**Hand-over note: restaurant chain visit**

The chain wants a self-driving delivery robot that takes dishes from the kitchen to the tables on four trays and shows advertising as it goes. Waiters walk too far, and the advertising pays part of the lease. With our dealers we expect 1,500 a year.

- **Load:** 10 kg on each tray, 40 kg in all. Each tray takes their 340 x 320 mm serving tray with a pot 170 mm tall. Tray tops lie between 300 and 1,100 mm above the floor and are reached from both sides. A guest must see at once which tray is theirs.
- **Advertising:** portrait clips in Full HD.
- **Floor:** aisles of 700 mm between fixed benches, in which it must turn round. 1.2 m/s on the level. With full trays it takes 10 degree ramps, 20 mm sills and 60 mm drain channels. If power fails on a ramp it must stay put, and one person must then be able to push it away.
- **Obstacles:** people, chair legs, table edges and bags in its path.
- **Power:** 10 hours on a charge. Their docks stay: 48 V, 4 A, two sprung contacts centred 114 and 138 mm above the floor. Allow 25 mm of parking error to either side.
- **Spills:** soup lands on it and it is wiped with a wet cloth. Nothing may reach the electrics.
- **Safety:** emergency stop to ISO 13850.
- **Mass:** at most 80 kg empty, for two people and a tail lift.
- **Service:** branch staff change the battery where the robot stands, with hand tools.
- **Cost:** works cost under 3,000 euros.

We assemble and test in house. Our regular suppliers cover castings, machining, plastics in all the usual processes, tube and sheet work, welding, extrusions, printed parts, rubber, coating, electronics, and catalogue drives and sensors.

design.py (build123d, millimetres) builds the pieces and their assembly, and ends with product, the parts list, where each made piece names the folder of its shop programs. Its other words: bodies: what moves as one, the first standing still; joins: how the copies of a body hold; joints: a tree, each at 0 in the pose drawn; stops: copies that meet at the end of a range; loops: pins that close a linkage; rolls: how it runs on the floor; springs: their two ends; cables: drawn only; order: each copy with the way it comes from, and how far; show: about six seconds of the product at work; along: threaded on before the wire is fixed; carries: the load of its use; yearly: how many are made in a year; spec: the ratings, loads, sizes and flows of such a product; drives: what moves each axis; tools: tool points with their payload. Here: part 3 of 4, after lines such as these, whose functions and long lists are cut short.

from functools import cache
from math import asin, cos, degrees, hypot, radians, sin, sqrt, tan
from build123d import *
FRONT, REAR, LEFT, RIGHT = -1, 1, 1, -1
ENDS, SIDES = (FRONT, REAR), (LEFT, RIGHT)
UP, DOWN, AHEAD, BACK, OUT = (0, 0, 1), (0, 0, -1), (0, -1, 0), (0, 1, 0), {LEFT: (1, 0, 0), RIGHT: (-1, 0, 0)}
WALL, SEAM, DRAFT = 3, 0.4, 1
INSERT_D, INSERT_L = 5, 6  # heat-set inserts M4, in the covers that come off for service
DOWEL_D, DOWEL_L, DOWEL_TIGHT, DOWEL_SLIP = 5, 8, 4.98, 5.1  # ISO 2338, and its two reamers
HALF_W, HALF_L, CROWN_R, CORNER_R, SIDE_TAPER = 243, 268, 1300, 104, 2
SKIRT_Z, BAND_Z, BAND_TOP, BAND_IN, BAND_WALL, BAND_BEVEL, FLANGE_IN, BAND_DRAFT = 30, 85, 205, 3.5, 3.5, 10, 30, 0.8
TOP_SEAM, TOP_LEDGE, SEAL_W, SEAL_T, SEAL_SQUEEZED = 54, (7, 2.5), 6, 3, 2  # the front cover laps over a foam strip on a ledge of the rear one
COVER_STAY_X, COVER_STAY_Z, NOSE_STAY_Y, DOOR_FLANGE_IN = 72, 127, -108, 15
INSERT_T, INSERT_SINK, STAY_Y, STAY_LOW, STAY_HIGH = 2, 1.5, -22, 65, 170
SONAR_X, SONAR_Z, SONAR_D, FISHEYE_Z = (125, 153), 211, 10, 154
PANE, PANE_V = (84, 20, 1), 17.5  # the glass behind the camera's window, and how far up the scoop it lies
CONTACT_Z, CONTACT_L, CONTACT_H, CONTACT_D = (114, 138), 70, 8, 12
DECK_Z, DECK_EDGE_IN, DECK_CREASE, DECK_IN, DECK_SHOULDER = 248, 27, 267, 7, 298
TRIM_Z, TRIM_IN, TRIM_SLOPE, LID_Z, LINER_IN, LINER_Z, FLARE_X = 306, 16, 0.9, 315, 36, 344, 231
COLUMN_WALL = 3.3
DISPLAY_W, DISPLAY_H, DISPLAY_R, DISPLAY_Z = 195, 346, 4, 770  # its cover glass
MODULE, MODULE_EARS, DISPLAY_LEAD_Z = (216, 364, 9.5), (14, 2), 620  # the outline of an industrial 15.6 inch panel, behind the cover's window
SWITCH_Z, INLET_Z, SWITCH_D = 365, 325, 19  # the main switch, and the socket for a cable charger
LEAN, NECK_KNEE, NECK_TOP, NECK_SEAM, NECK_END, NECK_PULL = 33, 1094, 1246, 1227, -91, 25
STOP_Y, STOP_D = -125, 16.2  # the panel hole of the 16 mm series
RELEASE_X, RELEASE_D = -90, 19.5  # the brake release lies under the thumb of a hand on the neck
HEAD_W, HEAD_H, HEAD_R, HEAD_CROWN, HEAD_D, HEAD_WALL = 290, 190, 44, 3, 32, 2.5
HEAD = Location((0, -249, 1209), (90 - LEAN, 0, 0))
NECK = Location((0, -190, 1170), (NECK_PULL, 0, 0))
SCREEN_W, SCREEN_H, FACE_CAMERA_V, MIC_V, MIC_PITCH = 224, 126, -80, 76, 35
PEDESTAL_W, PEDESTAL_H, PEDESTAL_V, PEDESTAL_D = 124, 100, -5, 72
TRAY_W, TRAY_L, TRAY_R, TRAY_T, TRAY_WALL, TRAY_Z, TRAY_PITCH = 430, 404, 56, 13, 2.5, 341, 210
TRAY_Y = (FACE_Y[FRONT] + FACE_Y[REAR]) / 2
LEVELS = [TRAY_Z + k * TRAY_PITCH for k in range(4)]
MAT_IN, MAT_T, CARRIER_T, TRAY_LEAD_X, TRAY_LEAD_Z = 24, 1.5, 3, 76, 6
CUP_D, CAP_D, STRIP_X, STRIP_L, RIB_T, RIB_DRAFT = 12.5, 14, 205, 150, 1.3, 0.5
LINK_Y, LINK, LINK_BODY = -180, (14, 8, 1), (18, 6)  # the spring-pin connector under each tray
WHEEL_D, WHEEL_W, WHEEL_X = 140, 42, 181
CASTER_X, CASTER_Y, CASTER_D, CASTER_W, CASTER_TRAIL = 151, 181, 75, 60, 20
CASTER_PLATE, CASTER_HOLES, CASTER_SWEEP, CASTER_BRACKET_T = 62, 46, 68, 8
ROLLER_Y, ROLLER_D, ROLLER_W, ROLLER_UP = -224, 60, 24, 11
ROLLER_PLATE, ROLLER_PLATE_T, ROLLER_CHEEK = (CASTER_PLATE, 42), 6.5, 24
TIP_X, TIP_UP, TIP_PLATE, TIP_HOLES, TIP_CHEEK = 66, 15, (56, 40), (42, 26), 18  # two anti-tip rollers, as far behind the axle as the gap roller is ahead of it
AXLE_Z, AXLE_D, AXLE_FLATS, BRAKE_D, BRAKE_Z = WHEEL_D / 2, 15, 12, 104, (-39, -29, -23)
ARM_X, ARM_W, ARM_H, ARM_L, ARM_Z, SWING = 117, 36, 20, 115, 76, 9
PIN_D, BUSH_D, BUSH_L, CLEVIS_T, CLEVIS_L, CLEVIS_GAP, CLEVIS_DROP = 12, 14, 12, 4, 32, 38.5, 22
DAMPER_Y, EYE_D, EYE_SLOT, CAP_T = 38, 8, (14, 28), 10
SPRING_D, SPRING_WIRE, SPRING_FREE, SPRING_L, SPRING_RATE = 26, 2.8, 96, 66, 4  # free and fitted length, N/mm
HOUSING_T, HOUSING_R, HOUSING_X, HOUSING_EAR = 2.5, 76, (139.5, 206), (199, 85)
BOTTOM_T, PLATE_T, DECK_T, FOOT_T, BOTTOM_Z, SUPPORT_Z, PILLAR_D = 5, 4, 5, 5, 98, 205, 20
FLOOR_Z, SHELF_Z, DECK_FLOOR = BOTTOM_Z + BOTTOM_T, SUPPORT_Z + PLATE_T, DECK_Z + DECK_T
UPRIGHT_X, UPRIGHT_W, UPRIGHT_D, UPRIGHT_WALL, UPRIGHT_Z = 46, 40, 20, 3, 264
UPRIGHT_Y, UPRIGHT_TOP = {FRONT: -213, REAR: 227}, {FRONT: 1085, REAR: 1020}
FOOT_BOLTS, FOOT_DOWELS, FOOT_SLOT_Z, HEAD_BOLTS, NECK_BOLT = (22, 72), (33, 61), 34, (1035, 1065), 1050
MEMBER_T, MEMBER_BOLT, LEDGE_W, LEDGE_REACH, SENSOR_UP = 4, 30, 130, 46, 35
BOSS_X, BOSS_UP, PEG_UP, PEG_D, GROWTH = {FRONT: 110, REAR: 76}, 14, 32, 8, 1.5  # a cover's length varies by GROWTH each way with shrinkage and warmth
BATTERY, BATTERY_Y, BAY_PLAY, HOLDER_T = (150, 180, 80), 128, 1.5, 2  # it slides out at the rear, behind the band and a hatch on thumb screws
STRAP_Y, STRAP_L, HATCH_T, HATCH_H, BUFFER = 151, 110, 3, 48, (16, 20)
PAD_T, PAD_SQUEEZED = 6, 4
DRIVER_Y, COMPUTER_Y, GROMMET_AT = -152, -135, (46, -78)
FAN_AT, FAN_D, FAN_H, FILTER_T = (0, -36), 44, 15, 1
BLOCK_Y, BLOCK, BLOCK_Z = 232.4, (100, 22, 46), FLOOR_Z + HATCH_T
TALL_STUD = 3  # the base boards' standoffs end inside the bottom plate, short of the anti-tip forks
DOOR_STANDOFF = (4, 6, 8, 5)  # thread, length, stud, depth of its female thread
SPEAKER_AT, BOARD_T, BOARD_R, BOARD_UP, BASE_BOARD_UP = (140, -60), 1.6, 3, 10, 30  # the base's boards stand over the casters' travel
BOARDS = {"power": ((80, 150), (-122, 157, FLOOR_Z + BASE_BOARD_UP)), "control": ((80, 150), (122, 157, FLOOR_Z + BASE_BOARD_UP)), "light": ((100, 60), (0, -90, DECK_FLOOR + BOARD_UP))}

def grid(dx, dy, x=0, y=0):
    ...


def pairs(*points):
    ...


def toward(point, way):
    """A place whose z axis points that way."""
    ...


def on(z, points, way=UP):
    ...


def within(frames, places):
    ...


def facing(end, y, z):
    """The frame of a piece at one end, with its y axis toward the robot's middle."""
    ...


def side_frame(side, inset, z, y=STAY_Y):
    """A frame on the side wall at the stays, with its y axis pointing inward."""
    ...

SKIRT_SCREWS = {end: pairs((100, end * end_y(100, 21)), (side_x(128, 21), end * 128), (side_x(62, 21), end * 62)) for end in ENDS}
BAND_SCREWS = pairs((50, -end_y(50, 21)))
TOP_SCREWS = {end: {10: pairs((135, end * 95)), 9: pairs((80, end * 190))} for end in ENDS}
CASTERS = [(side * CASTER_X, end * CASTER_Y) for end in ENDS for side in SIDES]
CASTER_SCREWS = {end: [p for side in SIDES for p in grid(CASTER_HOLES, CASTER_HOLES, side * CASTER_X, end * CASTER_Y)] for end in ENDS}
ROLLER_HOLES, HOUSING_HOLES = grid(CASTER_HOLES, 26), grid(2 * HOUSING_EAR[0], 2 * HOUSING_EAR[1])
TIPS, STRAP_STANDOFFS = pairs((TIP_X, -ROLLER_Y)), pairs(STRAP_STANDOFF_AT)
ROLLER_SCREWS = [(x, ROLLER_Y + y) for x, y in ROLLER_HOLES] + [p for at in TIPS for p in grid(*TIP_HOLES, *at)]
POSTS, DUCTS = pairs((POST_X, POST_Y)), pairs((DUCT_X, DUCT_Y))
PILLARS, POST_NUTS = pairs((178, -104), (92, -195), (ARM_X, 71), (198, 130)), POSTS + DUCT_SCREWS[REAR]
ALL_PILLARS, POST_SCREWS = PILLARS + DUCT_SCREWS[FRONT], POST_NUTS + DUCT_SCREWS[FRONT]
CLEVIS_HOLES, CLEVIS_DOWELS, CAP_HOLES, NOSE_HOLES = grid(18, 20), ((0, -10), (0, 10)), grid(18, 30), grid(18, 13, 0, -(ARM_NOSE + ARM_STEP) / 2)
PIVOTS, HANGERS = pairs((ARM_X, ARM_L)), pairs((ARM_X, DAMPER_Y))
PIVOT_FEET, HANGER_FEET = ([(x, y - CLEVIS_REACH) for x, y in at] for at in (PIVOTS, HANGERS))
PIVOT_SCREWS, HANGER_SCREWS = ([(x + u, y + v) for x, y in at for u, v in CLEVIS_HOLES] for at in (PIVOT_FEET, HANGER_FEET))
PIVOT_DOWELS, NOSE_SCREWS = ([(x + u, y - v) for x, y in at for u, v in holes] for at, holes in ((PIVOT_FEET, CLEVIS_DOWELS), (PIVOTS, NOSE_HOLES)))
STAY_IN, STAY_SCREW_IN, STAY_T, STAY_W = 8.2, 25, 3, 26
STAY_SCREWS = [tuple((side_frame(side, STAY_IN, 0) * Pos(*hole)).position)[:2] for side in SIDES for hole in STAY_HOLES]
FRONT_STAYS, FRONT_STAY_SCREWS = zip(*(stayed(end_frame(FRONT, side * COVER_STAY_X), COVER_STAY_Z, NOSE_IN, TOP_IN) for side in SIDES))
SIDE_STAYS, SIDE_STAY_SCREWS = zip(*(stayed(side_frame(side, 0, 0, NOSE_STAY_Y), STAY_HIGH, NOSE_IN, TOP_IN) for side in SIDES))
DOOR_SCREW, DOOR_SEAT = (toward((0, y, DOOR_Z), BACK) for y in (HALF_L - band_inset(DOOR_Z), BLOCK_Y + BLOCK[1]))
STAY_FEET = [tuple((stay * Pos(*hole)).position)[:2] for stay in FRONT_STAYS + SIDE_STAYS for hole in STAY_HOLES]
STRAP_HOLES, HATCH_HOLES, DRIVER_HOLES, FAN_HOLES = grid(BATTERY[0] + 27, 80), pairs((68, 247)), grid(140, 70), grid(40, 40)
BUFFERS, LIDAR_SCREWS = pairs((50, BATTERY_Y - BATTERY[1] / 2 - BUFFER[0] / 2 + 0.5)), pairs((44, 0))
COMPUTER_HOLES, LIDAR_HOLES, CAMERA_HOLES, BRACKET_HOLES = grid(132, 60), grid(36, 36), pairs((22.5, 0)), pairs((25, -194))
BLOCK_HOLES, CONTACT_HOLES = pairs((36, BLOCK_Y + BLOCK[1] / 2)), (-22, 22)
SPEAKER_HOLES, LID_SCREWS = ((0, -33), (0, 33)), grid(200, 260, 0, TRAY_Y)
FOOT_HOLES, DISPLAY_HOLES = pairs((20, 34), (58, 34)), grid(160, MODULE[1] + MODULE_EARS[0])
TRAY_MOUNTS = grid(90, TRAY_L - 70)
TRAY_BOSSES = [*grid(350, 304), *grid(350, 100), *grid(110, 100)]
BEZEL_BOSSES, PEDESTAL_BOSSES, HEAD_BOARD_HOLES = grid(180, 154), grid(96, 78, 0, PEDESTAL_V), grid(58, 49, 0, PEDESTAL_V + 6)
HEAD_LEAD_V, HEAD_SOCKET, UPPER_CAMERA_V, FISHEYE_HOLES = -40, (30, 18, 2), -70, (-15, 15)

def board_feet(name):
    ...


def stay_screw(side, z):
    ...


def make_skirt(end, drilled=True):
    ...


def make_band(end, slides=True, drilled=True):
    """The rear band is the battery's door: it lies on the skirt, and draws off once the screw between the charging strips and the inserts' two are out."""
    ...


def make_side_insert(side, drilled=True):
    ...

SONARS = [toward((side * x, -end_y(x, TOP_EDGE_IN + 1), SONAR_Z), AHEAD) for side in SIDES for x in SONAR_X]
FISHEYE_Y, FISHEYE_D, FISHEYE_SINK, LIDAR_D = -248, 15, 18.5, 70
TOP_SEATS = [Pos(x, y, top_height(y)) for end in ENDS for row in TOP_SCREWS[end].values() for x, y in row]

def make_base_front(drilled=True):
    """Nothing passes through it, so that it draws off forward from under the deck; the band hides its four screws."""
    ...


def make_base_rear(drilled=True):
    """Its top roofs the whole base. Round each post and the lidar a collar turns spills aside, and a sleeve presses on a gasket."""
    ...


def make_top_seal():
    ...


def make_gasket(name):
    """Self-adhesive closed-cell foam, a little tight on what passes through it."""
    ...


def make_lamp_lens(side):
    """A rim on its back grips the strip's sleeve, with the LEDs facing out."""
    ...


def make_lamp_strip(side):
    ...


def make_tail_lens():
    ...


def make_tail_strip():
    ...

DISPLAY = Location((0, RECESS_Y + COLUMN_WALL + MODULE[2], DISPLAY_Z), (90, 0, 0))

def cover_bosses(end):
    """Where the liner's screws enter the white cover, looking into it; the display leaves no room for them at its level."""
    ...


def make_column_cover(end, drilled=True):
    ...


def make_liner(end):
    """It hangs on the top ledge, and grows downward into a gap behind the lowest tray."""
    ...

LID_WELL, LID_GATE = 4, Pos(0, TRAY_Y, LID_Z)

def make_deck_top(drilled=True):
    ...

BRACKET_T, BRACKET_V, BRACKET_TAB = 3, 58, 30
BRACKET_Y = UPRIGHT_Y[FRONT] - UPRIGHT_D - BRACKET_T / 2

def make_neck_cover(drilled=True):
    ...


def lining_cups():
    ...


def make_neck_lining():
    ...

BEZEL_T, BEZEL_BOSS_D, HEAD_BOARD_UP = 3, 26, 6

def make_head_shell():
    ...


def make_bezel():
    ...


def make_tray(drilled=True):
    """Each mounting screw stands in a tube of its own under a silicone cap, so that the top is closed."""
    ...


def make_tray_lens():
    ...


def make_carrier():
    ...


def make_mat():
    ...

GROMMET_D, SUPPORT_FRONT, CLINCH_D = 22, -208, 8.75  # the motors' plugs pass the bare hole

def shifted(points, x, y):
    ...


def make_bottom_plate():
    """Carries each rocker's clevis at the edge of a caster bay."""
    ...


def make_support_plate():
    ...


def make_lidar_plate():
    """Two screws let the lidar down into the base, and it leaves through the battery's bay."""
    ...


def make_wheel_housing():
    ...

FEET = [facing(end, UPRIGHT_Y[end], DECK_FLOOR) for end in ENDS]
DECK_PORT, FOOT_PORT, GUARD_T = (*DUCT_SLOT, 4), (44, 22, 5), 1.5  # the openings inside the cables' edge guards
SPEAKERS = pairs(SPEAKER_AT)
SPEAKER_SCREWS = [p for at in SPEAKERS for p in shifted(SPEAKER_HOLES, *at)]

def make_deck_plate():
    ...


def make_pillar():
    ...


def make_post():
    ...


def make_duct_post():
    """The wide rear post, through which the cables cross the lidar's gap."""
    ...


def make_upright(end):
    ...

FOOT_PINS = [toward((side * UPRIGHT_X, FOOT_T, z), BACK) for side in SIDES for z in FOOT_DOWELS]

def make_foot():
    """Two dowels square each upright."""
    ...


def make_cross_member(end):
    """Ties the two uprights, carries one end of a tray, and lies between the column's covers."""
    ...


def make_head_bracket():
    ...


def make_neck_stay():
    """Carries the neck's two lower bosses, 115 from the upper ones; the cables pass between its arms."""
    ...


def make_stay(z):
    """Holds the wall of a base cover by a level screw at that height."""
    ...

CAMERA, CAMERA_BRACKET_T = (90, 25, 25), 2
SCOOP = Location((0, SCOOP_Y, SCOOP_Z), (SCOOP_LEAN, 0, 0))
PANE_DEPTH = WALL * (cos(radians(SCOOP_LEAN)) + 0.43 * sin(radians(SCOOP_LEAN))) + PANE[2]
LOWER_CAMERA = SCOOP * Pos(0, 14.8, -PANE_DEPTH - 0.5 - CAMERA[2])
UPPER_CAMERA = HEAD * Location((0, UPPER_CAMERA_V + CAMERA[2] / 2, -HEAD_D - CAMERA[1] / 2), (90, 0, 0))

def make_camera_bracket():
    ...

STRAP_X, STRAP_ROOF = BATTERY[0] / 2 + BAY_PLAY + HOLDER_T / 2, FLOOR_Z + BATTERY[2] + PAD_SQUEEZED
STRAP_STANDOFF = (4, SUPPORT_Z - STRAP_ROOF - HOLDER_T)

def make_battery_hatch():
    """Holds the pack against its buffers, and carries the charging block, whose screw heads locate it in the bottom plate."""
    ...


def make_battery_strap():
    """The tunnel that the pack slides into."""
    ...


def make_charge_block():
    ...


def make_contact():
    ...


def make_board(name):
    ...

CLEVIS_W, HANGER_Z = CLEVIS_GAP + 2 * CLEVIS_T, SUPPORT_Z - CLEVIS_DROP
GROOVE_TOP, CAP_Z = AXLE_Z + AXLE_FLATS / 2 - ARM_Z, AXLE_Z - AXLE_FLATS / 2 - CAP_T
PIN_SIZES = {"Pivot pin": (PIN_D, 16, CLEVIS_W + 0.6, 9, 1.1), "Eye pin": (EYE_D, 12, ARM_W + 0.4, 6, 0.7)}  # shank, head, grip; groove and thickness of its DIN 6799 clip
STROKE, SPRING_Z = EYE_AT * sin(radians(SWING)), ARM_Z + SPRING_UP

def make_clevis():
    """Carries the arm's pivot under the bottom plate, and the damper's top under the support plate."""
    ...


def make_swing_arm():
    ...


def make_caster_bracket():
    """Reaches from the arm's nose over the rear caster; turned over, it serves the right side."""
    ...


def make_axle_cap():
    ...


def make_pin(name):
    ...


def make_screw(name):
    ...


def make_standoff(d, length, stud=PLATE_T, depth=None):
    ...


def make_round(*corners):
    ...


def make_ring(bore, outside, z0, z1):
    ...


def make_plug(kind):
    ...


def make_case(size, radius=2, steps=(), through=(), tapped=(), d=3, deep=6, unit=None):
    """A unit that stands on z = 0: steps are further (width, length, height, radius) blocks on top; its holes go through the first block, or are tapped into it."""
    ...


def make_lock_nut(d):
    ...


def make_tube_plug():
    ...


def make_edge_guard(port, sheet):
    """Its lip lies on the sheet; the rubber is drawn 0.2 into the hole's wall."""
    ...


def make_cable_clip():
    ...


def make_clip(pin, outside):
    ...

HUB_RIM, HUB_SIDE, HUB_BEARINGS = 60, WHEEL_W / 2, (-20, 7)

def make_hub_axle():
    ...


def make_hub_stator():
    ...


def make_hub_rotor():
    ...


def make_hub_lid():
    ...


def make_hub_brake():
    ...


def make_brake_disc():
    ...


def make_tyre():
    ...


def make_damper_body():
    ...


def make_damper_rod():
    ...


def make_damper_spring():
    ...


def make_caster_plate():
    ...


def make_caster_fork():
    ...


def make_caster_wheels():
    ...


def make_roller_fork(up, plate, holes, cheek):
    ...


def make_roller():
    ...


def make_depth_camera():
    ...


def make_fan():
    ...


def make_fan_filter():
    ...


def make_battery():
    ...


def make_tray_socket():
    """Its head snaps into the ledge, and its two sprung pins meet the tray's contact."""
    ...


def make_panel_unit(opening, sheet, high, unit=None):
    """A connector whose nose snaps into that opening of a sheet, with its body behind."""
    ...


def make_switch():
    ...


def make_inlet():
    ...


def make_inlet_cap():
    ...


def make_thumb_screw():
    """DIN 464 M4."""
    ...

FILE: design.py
# Where the pieces stand

HUBS = [Location(Plane((side * WHEEL_X, 0, AXLE_Z), (0, side, 0), (side, 0, 0))) for side in SIDES]
ARMS = [Location((x, y, ARM_Z), (0, 0, 180)) for x, y in PIVOTS]
PINS = [Location(Plane((side * (ARM_X + CLEVIS_W / 2), y, z), DOWN, (side, 0, 0))) for y, z in ((ARM_L, ARM_Z), (DAMPER_Y, HANGER_Z)) for side in SIDES]
EYE_PINS = [Location(Plane((side * (ARM_X + ARM_W / 2), DAMPER_Y, ARM_Z), DOWN, OUT[side])) for side in SIDES]
TRAYS = [Pos(0, TRAY_Y, z) for z in LEVELS]
TRAY_SIDES = within(TRAYS, [Rot(0, 0, 0), Rot(0, 0, 180)])
UPRIGHTS = {end: [facing(end, UPRIGHT_Y[end], UPRIGHT_Z) * Pos(side * UPRIGHT_X, -UPRIGHT_D / 2) for side in SIDES] for end in ENDS}
MEMBERS = {end: [facing(end, UPRIGHT_Y[end], z) for z in LEVELS] for end in ENDS}
FISHEYE = Location((0, FISHEYE_Y + 3, FISHEYE_Z), (90, 0, 0))
SWITCH, INLET = (toward((0, HALF_L - DECK_IN, z), BACK) for z in (SWITCH_Z, INLET_Z))
RELEASE = Pos(RELEASE_X, STOP_Y, NECK_TOP)
STOP, BULKHEAD, BULKHEAD_H, PACK = Pos(0, STOP_Y, NECK_TOP), HEAD * Pos(0, HEAD_LEAD_V, -PEDESTAL_D), 7, Pos(0, BATTERY_Y, FLOOR_Z)
DISH_SENSORS = [Location((0, UPRIGHT_Y[FRONT] + MEMBER_T, z + SENSOR_UP), (-90, 0, 0)) for z in LEVELS]
HEAD_BOARD = HEAD * Pos(0, PEDESTAL_V + 6, -PEDESTAL_D + HEAD_WALL + HEAD_BOARD_UP)
COMPUTER, DRIVER, LIDAR = Location((0, COMPUTER_Y, SUPPORT_Z), (0, 180, 0)), Pos(0, DRIVER_Y, FLOOR_Z), Pos(0, 0, SUPPORT_Z)
ROLLER, ANTENNA_X = Pos(0, ROLLER_Y, ROLLER_UP + ROLLER_D / 2), 105
TIP_ROLLERS = [Pos(x, y, TIP_UP + ROLLER_D / 2) for x, y in TIPS]
DOWELS = on(BOTTOM_Z - CLEVIS_T, PIVOT_DOWELS) + within(within(FEET, FOOT_PINS), [Rot(180, 0, 0)])

# Keyed sockets of the bought units, each in its unit's frame
PLUG_SIZES, PLUG_IN, PLUG_OUT = {"Signal": (8, 5), "Power": (15, 9), "Trunk": (24, 14)}, 5, 3
UNITS = {"Motor driver-1": DRIVER, "Navigation computer-1": COMPUTER, "Lidar-1": LIDAR, "Depth camera-1": LOWER_CAMERA, "Depth camera-2": UPPER_CAMERA, "Advertising display-1": DISPLAY, "Screen computer-1": HEAD_BOARD,
         "Battery-1": PACK, "Head socket-1": BULKHEAD}


def ports(kind, way, **points):
    return {name: (kind, Location(Plane(point, BACK if way[0] else OUT[LEFT], way))) for name, point in points.items()}


PORTS = {
    "Motor driver-1": ports("Power", UP, driver_supply=(-45, -33, 31), left_motor=(49, 10, 31), right_motor=(-49, 10, 31)) | ports("Signal", UP, driver_bus=(45, -33, 31), left_encoder=(28, 25, 31), right_encoder=(-28, 25, 31)),
    "Battery-1": ports("Power", BACK, pack_power=(-58, BATTERY[1] / 2, 64)) | ports("Signal", BACK, pack_data=(58, BATTERY[1] / 2, 60), pack_switch=(58, BATTERY[1] / 2, 73)),
    "Head socket-1": ports("Trunk", DOWN, trunk=(0, 0, 0)),
    "Navigation computer-1": ports("Signal", BACK, computer_supply=(28, 40, 10), lidar_in=(0, 40, 17), base_link=(-28, 40, 10)) | ports("Signal", OUT[RIGHT], head_link=(-60, 20, 19), upper_in=(-60, 0, 19))
    | ports("Signal", AHEAD, lower_in=(0, -40, 27)) | ports("Signal", UP, fisheye_in=(-20, -25, 32)),
    "Lidar-1": ports("Signal", DOWN, lidar=(0, 0, 0)),
    "Depth camera-1": ports("Signal", DOWN, lower_camera=(0, 0, 0)),
    "Depth camera-2": ports("Signal", BACK, upper_camera=(0, CAMERA[1] / 2, CAMERA[2] / 2)),
    "Advertising display-1": ports("Signal", DOWN, display=(0, DISPLAY_LEAD_Z - DISPLAY_Z, 0)),
    "Screen computer-1": ports("Signal", UP, **{name: (17 * (k % 3 - 1), 12 * (k // 3) - 14, BOARD_T + 12) for k, name in enumerate(
        ("head_supply", "display_out", "network", "right_speaker", "face_camera", "left_speaker", "right_antenna", "touchscreen", "left_antenna", "microphones"))}),
}
PLUGS = {kind: {name: (unit, UNITS[unit] * place) for unit, sockets in PORTS.items() for name, (its, place) in sockets.items() if its == kind} for kind in PLUG_SIZES}

SCREWS = {
    "Pillar screw": ("ISO7380 M6x16", on(BOTTOM_Z, ALL_PILLARS, DOWN) + on(SHELF_Z, PILLARS)),
    "Caster screw": ("ISO7380 M6x10", on(FLOOR_Z, CASTER_SCREWS[FRONT])),
    "Rear caster screw": ("ISO7380 M6x14", on(BOTTOM_Z + CASTER_BRACKET_T, CASTER_SCREWS[REAR])),
    "Nose screw": ("ISO7380 M6x16", on(BOTTOM_Z + CASTER_BRACKET_T, NOSE_SCREWS)),
    "Roller screw": ("ISO7380 M5x10", on(BOTTOM_Z - ROLLER_PLATE_T, ROLLER_SCREWS, DOWN)),
    "Housing screw": ("ISO7380 M4x6", on(FLOOR_Z + HOUSING_T, HOUSING_HOLES)),
    "Clevis screw": ("ISO7380 M5x10", [*on(FLOOR_Z, PIVOT_SCREWS), *on(SHELF_Z, HANGER_SCREWS)]),
    "Cap screw": ("ISO4762 M6x20", on(CAP_Z, [(side * ARM_X + x, y) for side in SIDES for x, y in CAP_HOLES], DOWN)),
    "Stay screw": ("ISO7380 M4x20", on(FLOOR_Z + STAY_T, STAY_SCREWS)),
    "Cover stay screw": ("ISO7380 M4x8", on(FLOOR_Z + STAY_T, STAY_FEET)),
    "Strap screw": ("ISO7380 M4x6", on(FLOOR_Z + HOLDER_T, shifted(STRAP_HOLES, 0, STRAP_Y))),
    "Driver screw": ("ISO7380 M4x8", on(FLOOR_Z + 3, shifted(DRIVER_HOLES, 0, DRIVER_Y))),
    "Fan screw": ("ISO7380 M4x20", on(FLOOR_Z + FILTER_T + FAN_H, shifted(FAN_HOLES, *FAN_AT))),
    "Board screw": ("ISO7380 M3x6", [place for name, (_, (_, _, z)) in BOARDS.items() for place in on(z + BOARD_T, board_feet(name))]),
    "Contact screw": ("ISO4762 M4x30", [toward((x, BLOCK_Y, z), AHEAD) for z in CONTACT_Z for x in CONTACT_HOLES]),
    "Block screw": ("TAPPING 4.2x19", on(FLOOR_Z, BLOCK_HOLES, DOWN)),
    "Unit screw": ("ISO7380 M3x8", on(SUPPORT_Z - 3, shifted(COMPUTER_HOLES, 0, COMPUTER_Y), DOWN)),
    "Lidar screw": ("ISO7380 M3x6", on(SUPPORT_Z - HOLDER_T, LIDAR_HOLES, DOWN)),
    "Lidar plate screw": ("ISO7380 M4x6", on(SUPPORT_Z - HOLDER_T, LIDAR_SCREWS, DOWN)),
    "Bracket screw": ("ISO7380 M4x6", on(SUPPORT_Z - CAMERA_BRACKET_T, BRACKET_HOLES, DOWN)),
    "Camera screw": ("ISO7045 M3x6", within([LOWER_CAMERA], on(-CAMERA_BRACKET_T, CAMERA_HOLES, DOWN)) + within([HEAD], on(HEAD_WALL - HEAD_D, shifted(CAMERA_HOLES, 0, UPPER_CAMERA_V)))),
    "Fisheye screw": ("TAPPING 2.9x9.5", within([FISHEYE], on(0, [(x, 0) for x in FISHEYE_HOLES], DOWN))),
    "Top screw": ("ISO10642 M3x8", TOP_SEATS),
    "Base front screw": ("ISO10642 M3x8", [*FRONT_STAY_SCREWS, *SIDE_STAY_SCREWS]),
    "Band screw": ("ISO10642 M4x16", on(BAND_Z, BAND_SCREWS, DOWN)),
    "Rear band screw": ("ISO10642 M4x8", [DOOR_SCREW]),
    "Skirt screw": ("ISO7380 M4x20", on(BAND_Z - WALL, SKIRT_SCREWS[FRONT] + SKIRT_SCREWS[REAR], DOWN)),
    "Skirt side screw": ("ISO10642 M3x12", [stay_screw(side, STAY_LOW) for side in SIDES]),
    "Insert screw": ("ISO7380 M3x8", [stay_screw(side, STAY_HIGH) for side in SIDES]),
    "Post screw": ("ISO4762 M6x60", on(DECK_FLOOR, POST_SCREWS)),
    "Foot screw": ("ISO7380 M5x10", within(FEET, on(FOOT_T, FOOT_HOLES))),
    "Upright screw": ("ISO7380 M5x8", within(FEET, [toward((side * UPRIGHT_X, -UPRIGHT_WALL, z), AHEAD) for side in SIDES for z in FOOT_BOLTS])),
    "Speaker screw": ("ISO7380 M3x6", on(DECK_FLOOR + 2, SPEAKER_SCREWS)),
    "Deck screw": ("ISO7380 M4x8", on(LID_Z - LID_WELL, LID_SCREWS)),
    "Member screw": ("ISO7380 M4x8", within(MEMBERS[FRONT] + MEMBERS[REAR], [toward((side * UPRIGHT_X, -UPRIGHT_WALL, MEMBER_BOLT), AHEAD) for side in SIDES])),
    "Sensor screw": ("ISO7045 M3x8", within(DISH_SENSORS, on(-MEMBER_T, pairs((8, 0)), DOWN))),
    "Head bracket screw": ("ISO7380 M5x14", [toward((side * UPRIGHT_X, UPRIGHT_Y[FRONT] - UPRIGHT_D + UPRIGHT_WALL, z), BACK) for side in SIDES for z in HEAD_BOLTS]),
    "Neck stay screw": ("ISO7380 M4x8", [toward((side * UPRIGHT_X, UPRIGHT_Y[FRONT] - UPRIGHT_WALL, NECK_BOLT), AHEAD) for side in SIDES]),
    "Display screw": ("TAPPING 2.9x9.5", within([DISPLAY], on(0, DISPLAY_HOLES, DOWN))),
    "Cover screw": ("ISO7380 M4x12", within(cover_bosses(FRONT) + cover_bosses(REAR), on(-MEMBER_T - WALL, [(0, 0)], DOWN))),
    "Head board screw": ("TAPPING 2.2x6.5", within([HEAD_BOARD], on(BOARD_T, grid(58, 49)))),
    "Bezel screw": ("TAPPING 2.9x9.5", within([HEAD], on(-BEZEL_BOSS_D - HEAD_WALL, BEZEL_BOSSES, DOWN))),
    "Head screw": ("TAPPING 4.2x16", within([HEAD], on(-PEDESTAL_D - BRACKET_T, PEDESTAL_BOSSES, DOWN))),
    "Neck screw": ("TAPPING 4.2x16", within(lining_cups(), [Pos(0, 0, WALL)])),
    "Carrier screw": ("TAPPING 2.9x9.5", within(TRAYS, on(0, TRAY_BOSSES, DOWN))),
    "Tray screw": ("ISO7380 M4x8", within(TRAYS, on(CARRIER_T + 0.8, TRAY_MOUNTS))),
}


def clip_seat(pin):
    _, _, grip, _, thick = PIN_SIZES[pin]
    return Pos(0, 0, -grip - thick - 0.05)


def copies(places, piece):
    return [place * piece for place in places]


def screws(name):
    return copies(SCREWS[name][1], make_screw(SCREWS[name][0]))


if __name__ == "__main__":
    assembly = Compound(children=[
        Pos(0, 0, BOTTOM_Z) * make_bottom_plate(),  # Bottom plate-1
        Pos(0, 0, SUPPORT_Z) * make_support_plate(),  # Support plate-1
        Pos(0, 0, DECK_Z) * make_deck_plate(),  # Deck plate-1
        *copies(on(FLOOR_Z, ALL_PILLARS), make_pillar()),  # Pillar
        *copies(on(SUPPORT_Z, POST_NUTS, DOWN), make_round((3, -0.9), (4.35, -0.9), (4.35, 0), (5.5, 0), (5.5, 4), (3, 4))),  # Post nut
        *copies(on(SHELF_Z, POSTS), make_post()),  # Post
        *copies([Pos(x, y, SHELF_Z) for x, y in DUCTS], make_duct_post()),  # Duct post
        *copies([Pos(x, y) for x, y in CASTERS], make_caster_plate()),  # Caster plate
        *copies([Pos(x, y) for x, y in CASTERS], make_caster_fork()),  # Caster fork
        *copies([toward((x, y + CASTER_TRAIL, CASTER_D / 2), (1, 0, 0)) for x, y in CASTERS], make_caster_wheels()),  # Caster wheels
        *copies([Pos(0, 0, BOTTOM_Z), Location((0, 0, BOTTOM_Z + CASTER_BRACKET_T), (0, 180, 0))], make_caster_bracket()),  # Caster bracket
        ROLLER * make_roller_fork(ROLLER_UP, ROLLER_PLATE, ROLLER_HOLES, ROLLER_CHEEK),  # Gap roller fork-1
        ROLLER * make_roller(),  # Gap roller-1
        *copies(TIP_ROLLERS, make_roller_fork(TIP_UP, TIP_PLATE, grid(*TIP_HOLES), TIP_CHEEK)),  # Anti-tip fork
        *copies(TIP_ROLLERS, make_roller()),  # Anti-tip roller
        *copies(DOWELS, make_round((0, 0), (DOWEL_D / 2 - 0.5, 0), (DOWEL_D / 2, 0.5), (DOWEL_D / 2, DOWEL_L - 0.5), (DOWEL_D / 2 - 0.5, DOWEL_L), (0, DOWEL_L))),  # Dowel
        *copies([Location((x, y, z), (0, 0, 90)) for at, z in ((PIVOT_FEET, BOTTOM_Z), (HANGER_FEET, SUPPORT_Z)) for x, y in at], make_clevis()),  # Clevis
        *copies(PINS, make_pin("Pivot pin")),  # Pivot pin
        *copies(within(PINS, [clip_seat("Pivot pin")]), make_clip("Pivot pin", 18.5)),  # Pin clip
        *copies(ARMS, make_swing_arm()),  # Swing arm
        *copies(within(ARMS, [toward((side * ARM_W / 2, 0, 0), (side, 0, 0)) for side in SIDES]), make_round((PIN_D / 2, 1), (9.3, 1), (10, 0.3), (10, 0), (BUSH_D / 2, 0), (BUSH_D / 2, 1 - BUSH_L), (PIN_D / 2, 1 - BUSH_L))),  # Bush
        *copies(EYE_PINS, make_pin("Eye pin")),  # Eye pin
        *copies(within(EYE_PINS, [clip_seat("Eye pin")]), make_clip("Eye pin", 12)),  # Eye clip
        *copies([Pos(side * ARM_X, 0, CAP_Z) for side in SIDES], make_axle_cap()),  # Axle cap
        *copies([Pos(x, y, HANGER_Z) for x, y in HANGERS], make_damper_body()),  # Damper body
        *copies([Pos(x, y, ARM_Z) for x, y in HANGERS], make_damper_rod()),  # Damper rod
        *copies([Pos(x, y, SPRING_Z) for x, y in HANGERS], make_damper_spring()),  # Damper spring
        *copies(HUBS, make_hub_axle()),  # Hub axle
        *copies(HUBS, make_hub_stator()),  # Hub stator
        *copies(HUBS, make_ring(44, 62, -8, -5)),  # Hub encoder
        *copies(within(HUBS, [Pos(0, 0, z) for z in HUB_BEARINGS]), make_ring(AXLE_D, 23.4, 0, 9)),  # Hub bearing inner
        *copies(within(HUBS, [Pos(0, 0, z) for z in HUB_BEARINGS]), make_ring(23.5, 32, 0, 9)),  # Hub bearing outer
        *copies(HUBS, make_hub_rotor()),  # Hub rotor
        *copies(HUBS, make_ring(104, 112, -13, 11)),  # Hub magnets
        *copies(HUBS, make_hub_lid()),  # Hub lid
        *copies(HUBS, make_tyre()),  # Tyre
        *copies(HUBS, make_hub_brake()),  # Hub brake
        *copies(HUBS, make_brake_disc()),  # Brake disc
        *copies([Location((0, 0, FLOOR_Z), (0, 0, turn)) for turn in (0, 180)], make_wheel_housing()),  # Wheel housing
        *copies(on(BOTTOM_Z, pairs(GROMMET_AT)), make_round((7, -2), (11, -2), (12, 0), (GROMMET_D / 2, 0), (GROMMET_D / 2, BOTTOM_T), (13, BOTTOM_T), (13, BOTTOM_T + 2), (7, BOTTOM_T + 2))),  # Grommet
        *copies([*(side_frame(side, STAY_IN, FLOOR_Z) for side in SIDES), *SIDE_STAYS], make_stay(STAY_HIGH)),  # Band stay
        *copies(FRONT_STAYS, make_stay(COVER_STAY_Z)),  # Cover stay
        *copies([side_frame(side, STAY_IN, BOTTOM_Z) for side in SIDES], make_stay(STAY_LOW)),  # Skirt stay
        *copies(on(BOTTOM_Z - STAY_T, STAY_SCREWS, DOWN), make_lock_nut(4)),  # Stay nut
        Pos(0, 0, FLOOR_Z) * make_battery_hatch(),  # Battery hatch-1
        *copies(on(FLOOR_Z + HATCH_T, HATCH_HOLES), make_thumb_screw()),  # Hatch screw
        PACK * make_battery(),  # Battery-1
        *copies(on(FLOOR_Z, BUFFERS), make_round((0, -BOTTOM_T), (2, -BOTTOM_T), (2, 0), (BUFFER[0] / 2, 0), (BUFFER[0] / 2, BUFFER[1]), (0, BUFFER[1]))),  # Battery buffer
        Pos(0, BATTERY_Y, STRAP_ROOF - PAD_T) * make_case((140, 20, PAD_T)),  # Battery pad-1
        Location((0, STRAP_Y, FLOOR_Z), (0, 0, 90)) * make_battery_strap(),  # Battery strap-1
        *copies(on(SUPPORT_Z, STRAP_STANDOFFS, DOWN), make_standoff(*STRAP_STANDOFF)),  # Strap standoff
        DRIVER * make_case((150, 97, 3), 3, [(126, 97, 28, 2)], through=DRIVER_HOLES, d=4, unit="Motor driver-1"),  # Motor driver-1
        Pos(*FAN_AT, FLOOR_Z + FILTER_T) * make_fan(),  # Fan-1
        Pos(*FAN_AT, FLOOR_Z) * make_fan_filter(),  # Fan filter-1
        *copies(on(FLOOR_Z, board_feet("power") + board_feet("control")), make_standoff(3, BASE_BOARD_UP, TALL_STUD)),  # Tall standoff
        *copies(on(DECK_FLOOR, board_feet("light")), make_standoff(3, BOARD_UP)),  # Board standoff
        Pos(*BOARDS["power"][1]) * make_board("power"),  # Power board-1
        Pos(*BOARDS["control"][1]) * make_board("control"),  # Control board-1
        Pos(*BOARDS["light"][1]) * make_board("light"),  # Light board-1
        Pos(0, BLOCK_Y, BLOCK_Z) * make_charge_block(),  # Charge block-1
        DOOR_SEAT * make_standoff(*DOOR_STANDOFF),  # Door standoff-1
        *copies([Pos(0, BLOCK_Y + BLOCK[1], z) for z in CONTACT_Z], make_contact()),  # Charge contact
        COMPUTER * make_case((144, 80, 3), 3, [(120, 80, 29, 4)], through=COMPUTER_HOLES, unit="Navigation computer-1"),  # Navigation computer-1
        LIDAR * make_case((LIDAR_D, LIDAR_D, 24), LIDAR_D / 2, [(62, 62, 16, 31)], tapped=LIDAR_HOLES, unit="Lidar-1"),  # Lidar-1
        Pos(0, 0, SUPPORT_Z - HOLDER_T) * make_lidar_plate(),  # Lidar plate-1
        Location() * make_camera_bracket(),  # Camera bracket-1
        *copies([LOWER_CAMERA, UPPER_CAMERA], make_depth_camera()),  # Depth camera
        FISHEYE * make_case((38, 18, 3), 2, [(14, 14, 10.5, 7)], through=[(x, 0) for x in FISHEYE_HOLES]),  # Fisheye camera-1
        *copies(SONARS, make_ring(0, SONAR_D, -8, 0)),  # Ultrasonic sensor
        *copies(on(SHELF_Z, TOP_SCREWS[FRONT][10] + TOP_SCREWS[REAR][10]), make_standoff(3, 10)),  # Top standoff
        *copies(on(SHELF_Z, TOP_SCREWS[FRONT][9] + TOP_SCREWS[REAR][9]), make_standoff(3, 9)),  # Short top standoff
        Location() * make_base_front(),  # Base front-1
        Location() * make_base_rear(),  # Base rear-1
        Location() * make_top_seal(),  # Top seal-1
        *copies([Pos(x, y, SHELF_Z) for x, y in POSTS], make_gasket("Post")),  # Post gasket
        *copies([Pos(x, y, SHELF_Z) for x, y in DUCTS], make_gasket("Duct")),  # Duct gasket
        Pos(0, 0, SHELF_Z) * make_gasket("Lidar"),  # Lidar gasket-1
        SCOOP * Pos(0, PANE_V, -PANE_DEPTH) * make_case(PANE),  # Camera pane-1
        Location() * make_lamp_lens(LEFT),  # Left lamp lens-1
        Location() * make_lamp_lens(RIGHT),  # Right lamp lens-1
        Location() * make_lamp_strip(LEFT),  # Left lamp strip-1
        Location() * make_lamp_strip(RIGHT),  # Right lamp strip-1
        Location() * make_band(FRONT),  # Front band-1
        Location() * make_band(REAR),  # Rear band-1
        Location() * make_tail_lens(),  # Tail lens-1
        Location() * make_tail_strip(),  # Tail strip-1
        Location() * make_side_insert(LEFT),  # Left insert-1
        Location() * make_side_insert(RIGHT),  # Right insert-1
        Location() * make_skirt(FRONT),  # Front skirt-1
        Location() * make_skirt(REAR),  # Rear skirt-1
        *copies(FEET, make_foot()),  # Column foot
        *copies([Pos(x, y, DECK_FLOOR) for x, y in DUCTS], make_edge_guard(DECK_PORT, DECK_T)),  # Deck edge guard
        *copies(within(FEET, [Location((0, FOOT_T, FOOT_SLOT_Z), (-90, 0, 0))]), make_edge_guard(FOOT_PORT, FOOT_T)),  # Foot edge guard
        *copies(UPRIGHTS[FRONT], make_upright(FRONT)),  # Front upright
        *copies(UPRIGHTS[REAR], make_upright(REAR)),  # Rear upright
        *copies([place * Pos(0, 0, UPRIGHT_TOP[end] - UPRIGHT_Z) for end in ENDS for place in UPRIGHTS[end]], make_tube_plug()),  # Tube plug
        *copies([Pos(x, y, DECK_FLOOR) for x, y in SPEAKERS], make_case((54, 76, 2), 10, [(50, 50, 12, 25), (30, 30, 12, 15)], through=SPEAKER_HOLES)),  # Speaker
        *copies(on(DECK_FLOOR, LID_SCREWS), make_standoff(4, LID_Z - LID_WELL - WALL - DECK_FLOOR)),  # Deck standoff
        Location() * make_deck_top(),  # Deck top-1
        *copies(MEMBERS[FRONT], make_cross_member(FRONT)),  # Front cross member
        *copies(MEMBERS[REAR], make_cross_member(REAR)),  # Rear cross member
        *copies(within(MEMBERS[FRONT], [Pos(0, 0, BOSS_UP)]), make_cable_clip()),  # Cable clip
        *copies(DISH_SENSORS, make_case((24, 12, 8), 1, [(5.6, 5.6, 7.5, 2.8)], tapped=pairs((8, 0)))),  # Dish sensor
        Location() * make_head_bracket(),  # Head bracket-1
        Location() * make_neck_stay(),  # Neck stay-1
        *copies([toward((side * UPRIGHT_X, BRACKET_Y - BRACKET_T / 2, z), AHEAD) for side in SIDES for z in HEAD_BOLTS], make_lock_nut(5)),  # Head bracket nut
        Location() * make_liner(FRONT),  # Front liner-1
        Location() * make_liner(REAR),  # Rear liner-1
        Location() * make_column_cover(FRONT),  # Front cover-1
        Location() * make_column_cover(REAR),  # Rear cover-1

        *copies(within(cover_bosses(FRONT) + cover_bosses(REAR), [Rot(180, 0, 0)]), make_ring(4, INSERT_D, -INSERT_L, 0)),  # Threaded insert
        DISPLAY * make_case((MODULE[0], MODULE[1] + 2 * MODULE_EARS[0], MODULE_EARS[1]), 2, [(*MODULE[:2], MODULE[2] - MODULE_EARS[1], 1), (DISPLAY_W, DISPLAY_H, COLUMN_WALL, DISPLAY_R)], through=DISPLAY_HOLES, unit="Advertising display-1"),  # Advertising display-1
        SWITCH * make_switch(),  # Power switch-1
        SWITCH * make_ring(SWITCH_D, 24, -COLUMN_WALL - 3, -COLUMN_WALL - 0.06),  # Switch nut-1
        INLET * make_inlet(),  # Charge socket-1
        INLET * make_ring(SWITCH_D, 24, -COLUMN_WALL - 3, -COLUMN_WALL - 0.06),  # Charge socket nut-1
        INLET * make_inlet_cap(),  # Charge socket cap-1
        NECK * make_neck_cover(),  # Neck cover-1
        NECK * make_neck_lining(),  # Neck lining-1
        STOP * make_round((0, 20), (10, 19), (14.5, 16), (14.5, 10), (8, 9), (8, 3), (11, 3), (11, 0), (8, 0), (8, -22), (0, -22)),  # Stop button-1
        STOP * make_ring(16, 22, -WALL - 4, -WALL),  # Stop nut-1
        STOP * make_case((120, 34, 0.3), 2, through=[(0, 0)], d=22),  # Stop label-1
        RELEASE * make_switch(),  # Release switch-1
        RELEASE * make_ring(SWITCH_D, 24, -WALL - 3, -WALL),  # Release nut-1
        HEAD * make_head_shell(),  # Head shell-1
        HEAD * make_bezel(),  # Head bezel-1
        BULKHEAD * make_panel_unit(HEAD_SOCKET, HEAD_WALL, BULKHEAD_H, "Head socket-1"),  # Head socket-1
        HEAD * Pos(0, 0, -BEZEL_T - 6) * make_case((SCREEN_W + 12, SCREEN_H + 14, 6), 1, [(SCREEN_W - 0.6, SCREEN_H - 0.6, 1, 1)]),  # Touchscreen-1
        HEAD * Pos(0, FACE_CAMERA_V, -BEZEL_T - 5) * make_case((22, 10, 5), 1, [(5.6, 5.6, 1.2, 2.8)]),  # Face camera-1
        HEAD_BOARD * make_case((85, 56, BOARD_T), 3, [(48, 54, 12, 1)], through=grid(58, 49), d=2.3, unit="Screen computer-1"),  # Screen computer-1
        HEAD * Pos(0, MIC_V, -BEZEL_T - 3) * make_case((120, 9, 3), 1),  # Microphone array-1
        *copies(within([HEAD], [Pos(x, 0, HEAD_WALL - HEAD_D) for x, _ in pairs((ANTENNA_X, 0))]), make_case((14, 70, 1), 1)),  # Antenna
        *copies(TRAYS, make_tray()),  # Tray
        *copies(TRAYS, make_carrier()),  # Tray carrier
        *copies(within(TRAYS, on(CARRIER_T, TRAY_MOUNTS)), make_ring(4.3, 9, 0, 0.8)),  # Tray washer
        *copies(TRAY_SIDES, make_tray_lens()),  # Tray lens
        *copies(within(TRAY_SIDES, [Location((STRIP_X, 0, CARRIER_T), (0, RIB_DRAFT, 0)) * Pos(1, 0, 0.3)]), make_case((2, STRIP_L, 7), 0.5)),  # Tray strip
        *copies(within(TRAYS, on(TRAY_T - MAT_T, TRAY_MOUNTS)), make_round((0, 0), (CAP_D / 2 - 0.1, 0), (CAP_D / 2 - 0.1, -1), (CUP_D / 2 + 0.35, -1), (CUP_D / 2 + 0.35, -3.5), (CUP_D / 2 - 0.3, -4.5), (0, -4.5))),  # Tray cap
        *copies(within(TRAYS, [Pos(0, LINK_Y, 1)]), make_panel_unit(LINK, CARRIER_T - 1, 5)),  # Tray contact
        *copies(within(TRAYS, [Pos(0, LINK_Y)]), make_tray_socket()),  # Tray socket
        *copies(within(TRAYS, [Pos(0, 0, TRAY_T - MAT_T)]), make_mat()),  # Tray mat
        *copies([place for _, place in PLUGS["Signal"].values()], make_plug("Signal")),  # Signal plug
        *copies([place for _, place in PLUGS["Power"].values()], make_plug("Power")),  # Power plug
        *copies([place for _, place in PLUGS["Trunk"].values()], make_plug("Trunk")),  # Trunk plug
        *screws("Pillar screw"),  # Pillar screw
        *screws("Caster screw"),  # Caster screw
        *screws("Rear caster screw"),  # Rear caster screw
        *screws("Nose screw"),  # Nose screw
        *screws("Roller screw"),  # Roller screw
        *screws("Housing screw"),  # Housing screw
        *screws("Clevis screw"),  # Clevis screw
        *screws("Cap screw"),  # Cap screw
        *screws("Stay screw"),  # Stay screw
        *screws("Cover stay screw"),  # Cover stay screw
        *screws("Strap screw"),  # Strap screw
        *screws("Driver screw"),  # Driver screw
        *screws("Fan screw"),  # Fan screw
        *screws("Board screw"),  # Board screw
        *screws("Contact screw"),  # Contact screw
        *screws("Block screw"),  # Block screw
        *screws("Unit screw"),  # Unit screw
        *screws("Lidar screw"),  # Lidar screw
        *screws("Lidar plate screw"),  # Lidar plate screw
        *screws("Bracket screw"),  # Bracket screw
        *screws("Camera screw"),  # Camera screw
        *screws("Fisheye screw"),  # Fisheye screw
        *screws("Top screw"),  # Top screw
        *screws("Base front screw"),  # Base front screw
        *screws("Band screw"),  # Band screw
        *screws("Rear band screw"),  # Rear band screw
        *screws("Skirt screw"),  # Skirt screw
        *screws("Skirt side screw"),  # Skirt side screw
        *screws("Insert screw"),  # Insert screw
        *screws("Post screw"),  # Post screw
        *screws("Foot screw"),  # Foot screw
        *screws("Upright screw"),  # Upright screw
        *screws("Speaker screw"),  # Speaker screw
        *screws("Deck screw"),  # Deck screw
        *screws("Member screw"),  # Member screw
        *screws("Sensor screw"),  # Sensor screw
        *screws("Head bracket screw"),  # Head bracket screw
        *screws("Neck stay screw"),  # Neck stay screw
        *screws("Display screw"),  # Display screw
        *screws("Cover screw"),  # Cover screw
        *screws("Head board screw"),  # Head board screw
        *screws("Bezel screw"),  # Bezel screw
        *screws("Head screw"),  # Head screw
        *screws("Neck screw"),  # Neck screw
        *screws("Carrier screw"),  # Carrier screw
        *screws("Tray screw"),  # Tray screw
    ])


def named(piece, *numbers):
    """The names of those copies, or of all screws of a kind."""
    numbers = numbers or range(1, len(SCREWS[piece][1]) + 1)
    return [f"{piece}-{k}" for k in numbers]


def span(piece, first, last):
    return named(piece, *range(first, last + 1))


def made(material, finish, *names):
    return {name: {"folder": name.lower().replace(" ", "_"), "material": material, "finish": finish} for name in names}


def bought(name, material, finish, grams, **more):
    return {"bought": name, "material": material, "finish": finish, "grams": grams, **more}


PITCH = {3: 0.5, 4: 0.7, 6: 1, 16: 1, 19: 1}


def thread(d, start, end, male=False):
    return {"male": male, "d": d, "pitch": PITCH[d], "from": list(start), "to": list(end)}


def taps(points, deep, d=3, z=0):
    return [thread(d, (x, y, z), (x, y, z + deep)) for x, y in points]


def standoff(d, length, stud=PLATE_T, depth=None):
    threads = [thread(d, (0, 0, 0), (0, 0, -stud), True), thread(d, (0, 0, length), (0, 0, length - (depth or 2 * d)))]
    return bought(f"hex standoff M{d}x{length}, male-female, stud {stud} long", "brass C360", "nickel", round(0.017 * d * d * length, 1), threads=threads)


WHITE, DARK, BLACK, GLOW, ZINC = "#f4f5fa plastic", "#3b404b plastic", "#141416 plastic", "#19f0f0 plastic", "zinc steel"
MOTOR = "hub servo motor 5.5 inch 48 V 150 W, 5 N m rated, 13 N m peak, with spring-applied brake 11 N m, tyre, 6002-2RS bearings, Hall sensors and 4096-count encoder"
CASTER = "twin-wheel swivel castor 75 mm, polyurethane, 50 kg, plate tapped M6"
DAMPER = f"coil-over oil damper with end stops, compression spring {SPRING_RATE} N/mm, {SPRING_FREE} mm free, {HANGER_Z - ARM_Z} mm between eyes, {2 * STROKE:.0f} mm stroke, 12 N s/mm in rebound, 2 N s/mm in bump"
RIGID, STRIP, SLEEVED = "rigid castor 60 mm, polyurethane, 50 kg", "self-adhesive LED strip 12 V", "LED strip in a silicone sleeve 12 V"
MAIN, FREEING = "latching push switch 19 mm, 60 V 1 A, with nut", "momentary push switch 19 mm, flush, sealed, 60 V 1 A, with nut"
CHARGING, ANTI_TIP = "keyed two-pole panel socket 19 mm, 60 V 5 A, with nut and rubber cap", "rigid castor 60 mm, 83 mm high, polyurethane, 100 kg"

pieces = {
    **made("ABS", WHITE, "Front cover", "Rear cover", "Neck cover", "Head shell", "Front band", "Rear band"),
    **made("ABS", DARK, "Front skirt", "Rear skirt", "Base front", "Base rear", "Left insert", "Right insert", "Deck top", "Front liner", "Rear liner", "Neck lining", "Tray", "Wheel housing"),
    **made("ABS", "#222224 plastic", "Head bezel"),
    **made("PC", GLOW, "Left lamp lens", "Right lamp lens", "Tray lens"),
    **made("PC", "#3d9bff plastic", "Tail lens"),
    **made("silicone", "#3b404b rubber", "Tray mat"),
    **made("foam", "black rubber", "Post gasket", "Duct gasket", "Lidar gasket"),
    **made("aluminium 5052-H32", "#2a2c31 paint", "Tray carrier"),
    **made("aluminium 6063-T6", "aluminium", "Front upright", "Rear upright"),
    **made("aluminium 6063-T6", "#18181a paint", "Duct post"),
    **made("structural steel S355", "#2a2c31 paint", "Bottom plate"),
    **made("mild steel S235", "#2a2c31 paint", "Support plate", "Deck plate", "Front cross member", "Rear cross member"),
    **made("mild steel S235", ZINC, "Column foot", "Head bracket", "Neck stay", "Clevis", "Swing arm", "Axle cap", "Caster bracket"),
    **made("steel DC01", ZINC, "Band stay", "Skirt stay", "Cover stay", "Camera bracket", "Battery hatch", "Battery strap", "Lidar plate"),
    **made("free-cutting steel 11SMnPb30", ZINC, "Pillar", "Pivot pin", "Eye pin"),
    **made("free-cutting steel 11SMnPb30", "blackened steel", "Post"),
    **made("acetal (POM)", BLACK, "Charge block"),
    **made("brass C360", "nickel", "Charge contact"),
    **made("FR4", "green plastic", "Power board", "Control board", "Light board"),
    "Hub axle": bought(MOTOR, "steel C45", "steel", 225),
    "Hub stator": bought(MOTOR, "copper", "copper", 1000),
    "Hub encoder": bought(MOTOR, "FR4", "green paint", 10),
    "Hub bearing inner": bought(MOTOR, "bearing steel 100Cr6", "steel", 12),
    "Hub bearing outer": bought(MOTOR, "bearing steel 100Cr6", "steel", 18),
    "Hub rotor": bought(MOTOR, "mild steel S235", "#3a3c42 paint", 620),
    "Hub magnets": bought(MOTOR, "mild steel S235", "nickel", 240),
    "Hub lid": bought(MOTOR, "aluminium A380", "#3a3c42 paint", 130),
    "Tyre": bought(MOTOR, "rubber", "black rubber", 240),
    "Hub brake": bought(MOTOR, "mild steel S235", "blackened steel", 670),
    "Brake disc": bought(MOTOR, "aluminium 6061-T6", "aluminium", 57),
    "Caster plate": bought(CASTER, "mild steel S235", ZINC, 220, threads=taps(grid(CASTER_HOLES, CASTER_HOLES), -6, 6, BOTTOM_Z)),
    "Caster fork": bought(CASTER, "aluminium A380", "#26272b paint", 150),
    "Caster wheels": bought(CASTER, "PA6", "#34363b plastic", 230),
    "Gap roller fork": bought(RIGID, "mild steel S235", "#26272b paint", 190),
    "Gap roller": bought(RIGID, "PA6", "#34363b plastic", 75),
    "Anti-tip fork": bought(ANTI_TIP, "mild steel S235", "#26272b paint", 170),
    "Anti-tip roller": bought(ANTI_TIP, "PA6", "#34363b plastic", 75),
    "Signal plug": bought("keyed cable plug 8 x 5, 3 A", "PA6", "white plastic", 1),
    "Power plug": bought("keyed cable plug 15 x 9, 30 A", "PA6", "#e8b400 plastic", 5),
    "Trunk plug": bought("keyed hybrid cable plug 24 x 14 for supply, Ethernet, USB, display and speakers", "PA6", BLACK, 6),
    "Head socket": bought("snap-in hybrid panel socket 24 x 14 with leads", "PA6", BLACK, 8),
    "Tray socket": bought("snap-in connector with two spring pins, 12 V 2 A", "PA6", BLACK, 6),
    "Tray contact": bought("snap-in connector with two flat pads, 12 V 2 A", "PA6", BLACK, 2),
    "Tray cap": bought("food-grade silicone hole plug 12.5", "silicone", "#3b404b rubber", 0.7),
    "Dowel": {"bought": f"ISO2338 {DOWEL_D}x{DOWEL_L}"},
    "Post nut": {"bought": "CLINCH M6"},
    "Damper body": bought(DAMPER, "mild steel S235", "blackened steel", 120),
    "Damper rod": bought(DAMPER, "steel C45", "chrome", 62),
    "Damper spring": bought(DAMPER, "spring steel", ZINC, 51),
    "Bush": bought("wrapped flanged bush 12x14x12, PTFE-lined, for an H7 seat", "mild steel S235", "bronze", 5),
    "Eye clip": {"bought": "DIN6799 6"},
    "Stay nut": {"bought": "ISO10511 M4"},
    "Head bracket nut": {"bought": "ISO7040 M5"},
    "Threaded insert": {"bought": f"INSERT M4x{INSERT_L}"},
    "Tray washer": {"bought": "ISO7089 M4"},
    "Deck edge guard": bought("push-in oval cable grommet 34 x 11", "rubber", "black rubber", 2),
    "Foot edge guard": bought("push-in oval cable grommet 44 x 22", "rubber", "black rubber", 3),
    "Cable clip": bought("self-adhesive cable clip 50 x 17", "PA6", "white plastic", 3),
    "Tube plug": bought("ribbed end plug for tube 40 x 20 x 3", "LDPE", BLACK, 4),
    "Pin clip": {"bought": "DIN6799 9"},
    "Grommet": bought("split cable grommet 22 x 14", "rubber", "black rubber", 3),
    "Battery": bought("lithium-ion battery pack 48 V 15 Ah, 700 Wh, with protection board, input for an on-off switch, thermistor, CAN gauge, sockets and handle", "ABS", "#1f7fc4 plastic", 3500),
    "Battery buffer": bought("rubber buffer 16 x 20 with M4 stud", "rubber", "black rubber", 7, threads=[thread(4, (0, 0, 0), (0, 0, -BOTTOM_T), True)]),
    "Battery pad": bought("self-adhesive foam pad 140 x 20 x 6", "foam", "black rubber", 3),
    "Hatch screw": bought("knurled thumb screw DIN 464 M4x8", "free-cutting steel 11SMnPb30", ZINC, 8, threads=[thread(4, (0, 0, 0), (0, 0, -8), True)]),
    "Top seal": bought(f"self-adhesive closed-cell foam strip {SEAL_W} x {SEAL_T}", "foam", "black rubber", 2),
    "Camera pane": bought("cover glass 84 x 20 x 1, anti-reflection coated, masked black round the lenses", "glass", BLACK, 4),
    "Motor driver": bought("dual hub servo driver 48 V, 2 x 7.5 A rated, 2 x 15 A peak, CAN, separate 12 V logic supply", "aluminium 6063-T6", "#1c1c1e paint", 430),
    "Fan": bought("fan 50 mm 12 V 1 W", "PBT-GF30", BLACK, 25),
    "Fan filter": bought("gauze dust filter 50 x 50", "PP", BLACK, 2),
    "Navigation computer": bought("fanless embedded computer with mounting flanges and CAN, 12 V 12 W", "aluminium 6063-T6", "aluminium", 420),
    "Lidar": bought("360 degree lidar 905 nm, 25 m, 5 V 2 W", "PC", BLACK, 190, threads=taps(LIDAR_HOLES, 6)),
    "Depth camera": bought("RGB-D camera, USB 5 V 2 W", "aluminium 6063-T6", "#141416 paint", 75, threads=taps(CAMERA_HOLES, 5) + [thread(3, (x, CAMERA[1] / 2, CAMERA[2] / 2), (x, CAMERA[1] / 2 - 5, CAMERA[2] / 2)) for x, _ in CAMERA_HOLES]),
    "Fisheye camera": bought("fisheye camera module, USB 5 V 0.5 W", "ABS", BLACK, 14),
    "Face camera": bought("camera module, USB 5 V 0.5 W", "ABS", BLACK, 3),
    "Ultrasonic sensor": bought("ultrasonic transducer 10 mm 40 kHz, 12 V drive", "aluminium 6061-T6", "#0c0c0d paint", 2),
    "Dish sensor": bought("infrared distance sensor 5 V", "ABS", BLACK, 4, threads=taps(pairs((8, 0)), 6)),
    "Speaker": bought("speaker 50 mm 4 ohm 5 W", "ABS", BLACK, 90),
    "Advertising display": bought("15.6 inch open-frame LCD module 1920 x 1080 with cover glass and mounting ears, 12 V 7 W", "glass", "#17130f plastic", 1300),
    "Touchscreen": bought("10.1 inch touchscreen 1280 x 720, 5 V 3 W", "glass", "#0e0e10 plastic", 330),
    "Screen computer": bought("Android single-board computer with amplifier, Wi-Fi and 4G, 12 V 5 W", "FR4", "green paint", 70),
    "Microphone array": bought("linear array of four microphones, USB 5 V", "FR4", "green paint", 8),
    "Antenna": bought("self-adhesive Wi-Fi and 4G antenna", "FR4", BLACK, 2),
    **{name: bought(unit, "stainless steel 304", "stainless steel", 22, threads=[thread(SWITCH_D, (0, 0, 0), (0, 0, -26), True)]) for name, unit in (("Power switch", MAIN), ("Release switch", FREEING), ("Charge socket", CHARGING))},
    **{name: bought(unit, "stainless steel 304", "stainless steel", 4, threads=[thread(SWITCH_D, (0, 0, -wall), (0, 0, -wall - 3))])
       for name, unit, wall in (("Switch nut", MAIN, COLUMN_WALL), ("Release nut", FREEING, WALL), ("Charge socket nut", CHARGING, COLUMN_WALL))},
    "Charge socket cap": bought(CHARGING, "rubber", "white rubber", 1),
    "Stop button": bought("short-body emergency stop button 16 mm, head 29, twist release, 2 NC, with nut", "PA6", "#d21f1b plastic", 14, threads=[thread(16, (0, 0, 0), (0, 0, -22), True)]),
    "Stop label": bought("self-adhesive yellow label 120 x 34 x 0.3 with hole 22.4", "PC", "#f7c600 plastic", 1.3),
    "Stop nut": bought("short-body emergency stop button 16 mm, head 29, twist release, 2 NC, with nut", "PA6", BLACK, 2, threads=[thread(16, (0, 0, -WALL), (0, 0, -WALL - 4))]),
    "Left lamp strip": bought(SLEEVED + " 0.3 W, 60 mm", "silicone", "white plastic", 1),
    "Right lamp strip": bought(SLEEVED + " 0.3 W, 60 mm", "silicone", "white plastic", 1),
    "Tail strip": bought(SLEEVED + " 1.7 W, 350 mm", "silicone", "white plastic", 7),
    "Tray strip": bought(STRIP + " 0.7 W, 150 mm", "silicone", "white plastic", 3),
    "Board standoff": standoff(3, BOARD_UP),
    "Tall standoff": standoff(3, BASE_BOARD_UP, TALL_STUD),
    "Top standoff": standoff(3, 10),
    "Short top standoff": standoff(3, 9),
    "Door standoff": standoff(*DOOR_STANDOFF),
    "Strap standoff": standoff(*STRAP_STANDOFF),
    "Deck standoff": standoff(4, LID_Z - LID_WELL - WALL - DECK_FLOOR),
    **{name: {"bought": kind} for name, (kind, _) in SCREWS.items()},  # machine screws without a lock nut have a nylon locking patch
}
for name in ("Top screw", "Skirt side screw", "Insert screw", "Rear band screw", "Cover screw", "Neck screw", "Carrier screw"):
    pieces[name]["finish"] = "blackened steel"

X_AXIS = (1, 0, 0)
bodies, joints, loops, stops, springs, drives, wheels = {"frame": ["Bottom plate-1"]}, [], [], [], [], [], []
# Lenses, the camera's pane and ultrasonic sensors are bonded all round; the other glue joins are adhesive tape, and the bushes' press fit is their own oversize
joins = [["Left lamp lens-1", "Base front-1", "glue"], ["Right lamp lens-1", "Base front-1", "glue"], ["Left lamp strip-1", "Left lamp lens-1", "press"], ["Right lamp strip-1", "Right lamp lens-1", "press"],
         ["Tail lens-1", "Rear band-1", "glue"], ["Tail strip-1", "Tail lens-1", "press"], ["Left insert-1", "Rear band-1", "glue"], ["Right insert-1", "Rear band-1", "glue"], ["Battery pad-1", "Battery strap-1", "glue"],
         ["Touchscreen-1", "Head bezel-1", "glue"], ["Face camera-1", "Head bezel-1", "glue"], ["Microphone array-1", "Head bezel-1", "glue"], *[[name, "Head shell-1", "glue"] for name in named("Antenna", 1, 2)],
         *[[name, "Base front-1", "glue"] for name in span("Ultrasonic sensor", 1, 4)], *[[f"Tray mat-{k}", f"Tray-{k}", "rests"] for k in range(1, 5)],
         *[join for k in range(1, 9) for join in ([f"Tray strip-{k}", f"Tray-{(k + 1) // 2}", "glue"], [f"Tray lens-{k}", f"Tray-{(k + 1) // 2}", "glue"])]]
GASKETS = [*named("Post gasket", 1, 2), *named("Duct gasket", 1, 2), "Lidar gasket-1"]
joins += [["Camera pane-1", "Base front-1", "glue"], ["Top seal-1", "Base rear-1", "glue"], *[[name, "Support plate-1", "glue"] for name in GASKETS], ["Charge socket cap-1", "Charge socket-1", "press"]]
joins += [[f"Tube plug-{k}", upright, "press"] for k, upright in enumerate(named("Front upright", 1, 2) + named("Rear upright", 1, 2), 1)]
joins += [[f"Cable clip-{k}", f"Front cross member-{k}", "glue"] for k in range(1, 5)]
joins += [join for k in (1, 2) for join in ([f"Deck edge guard-{k}", "Deck plate-1", "press"], [f"Foot edge guard-{k}", f"Column foot-{k}", "press"])]
INSERTS = {FRONT: span("Threaded insert", 1, 6), REAR: span("Threaded insert", 7, 14)}
joins += [[copy, cover, "press"] for end, cover in ((FRONT, "Front cover-1"), (REAR, "Rear cover-1")) for copy in INSERTS[end]]  # melted in, where their knurls grip
joins += [[f"Dowel-{k}", f"Clevis-{(k + 1) // 2}" if k <= 4 else f"Column foot-{(k - 1) // 4}", "press"] for k in range(1, 13)]
joins += [[f"Tray cap-{k}", f"Tray-{(k + 3) // 4}", "press"] for k in range(1, 17)] + [[copy, "Support plate-1", "press"] for copy in span("Post nut", 1, 4)]
joins += [["Head socket-1", "Head shell-1", "press"], ["Stop label-1", "Neck cover-1", "glue"]]
joins += [join for k in range(1, 5) for join in ([f"Tray socket-{k}", f"Front cross member-{k}", "press"], [f"Tray contact-{k}", f"Tray carrier-{k}", "press"])]
PLUGGED = {f"{kind} plug-{k}": at for kind in PLUGS for k, at in enumerate(PLUGS[kind].values(), 1)}
PLUG_NAMES = dict(zip(PLUGGED, (name for kind in PLUGS for name in PLUGS[kind])))
joins += [[copy, unit, "press"] for copy, (unit, _) in PLUGGED.items()]
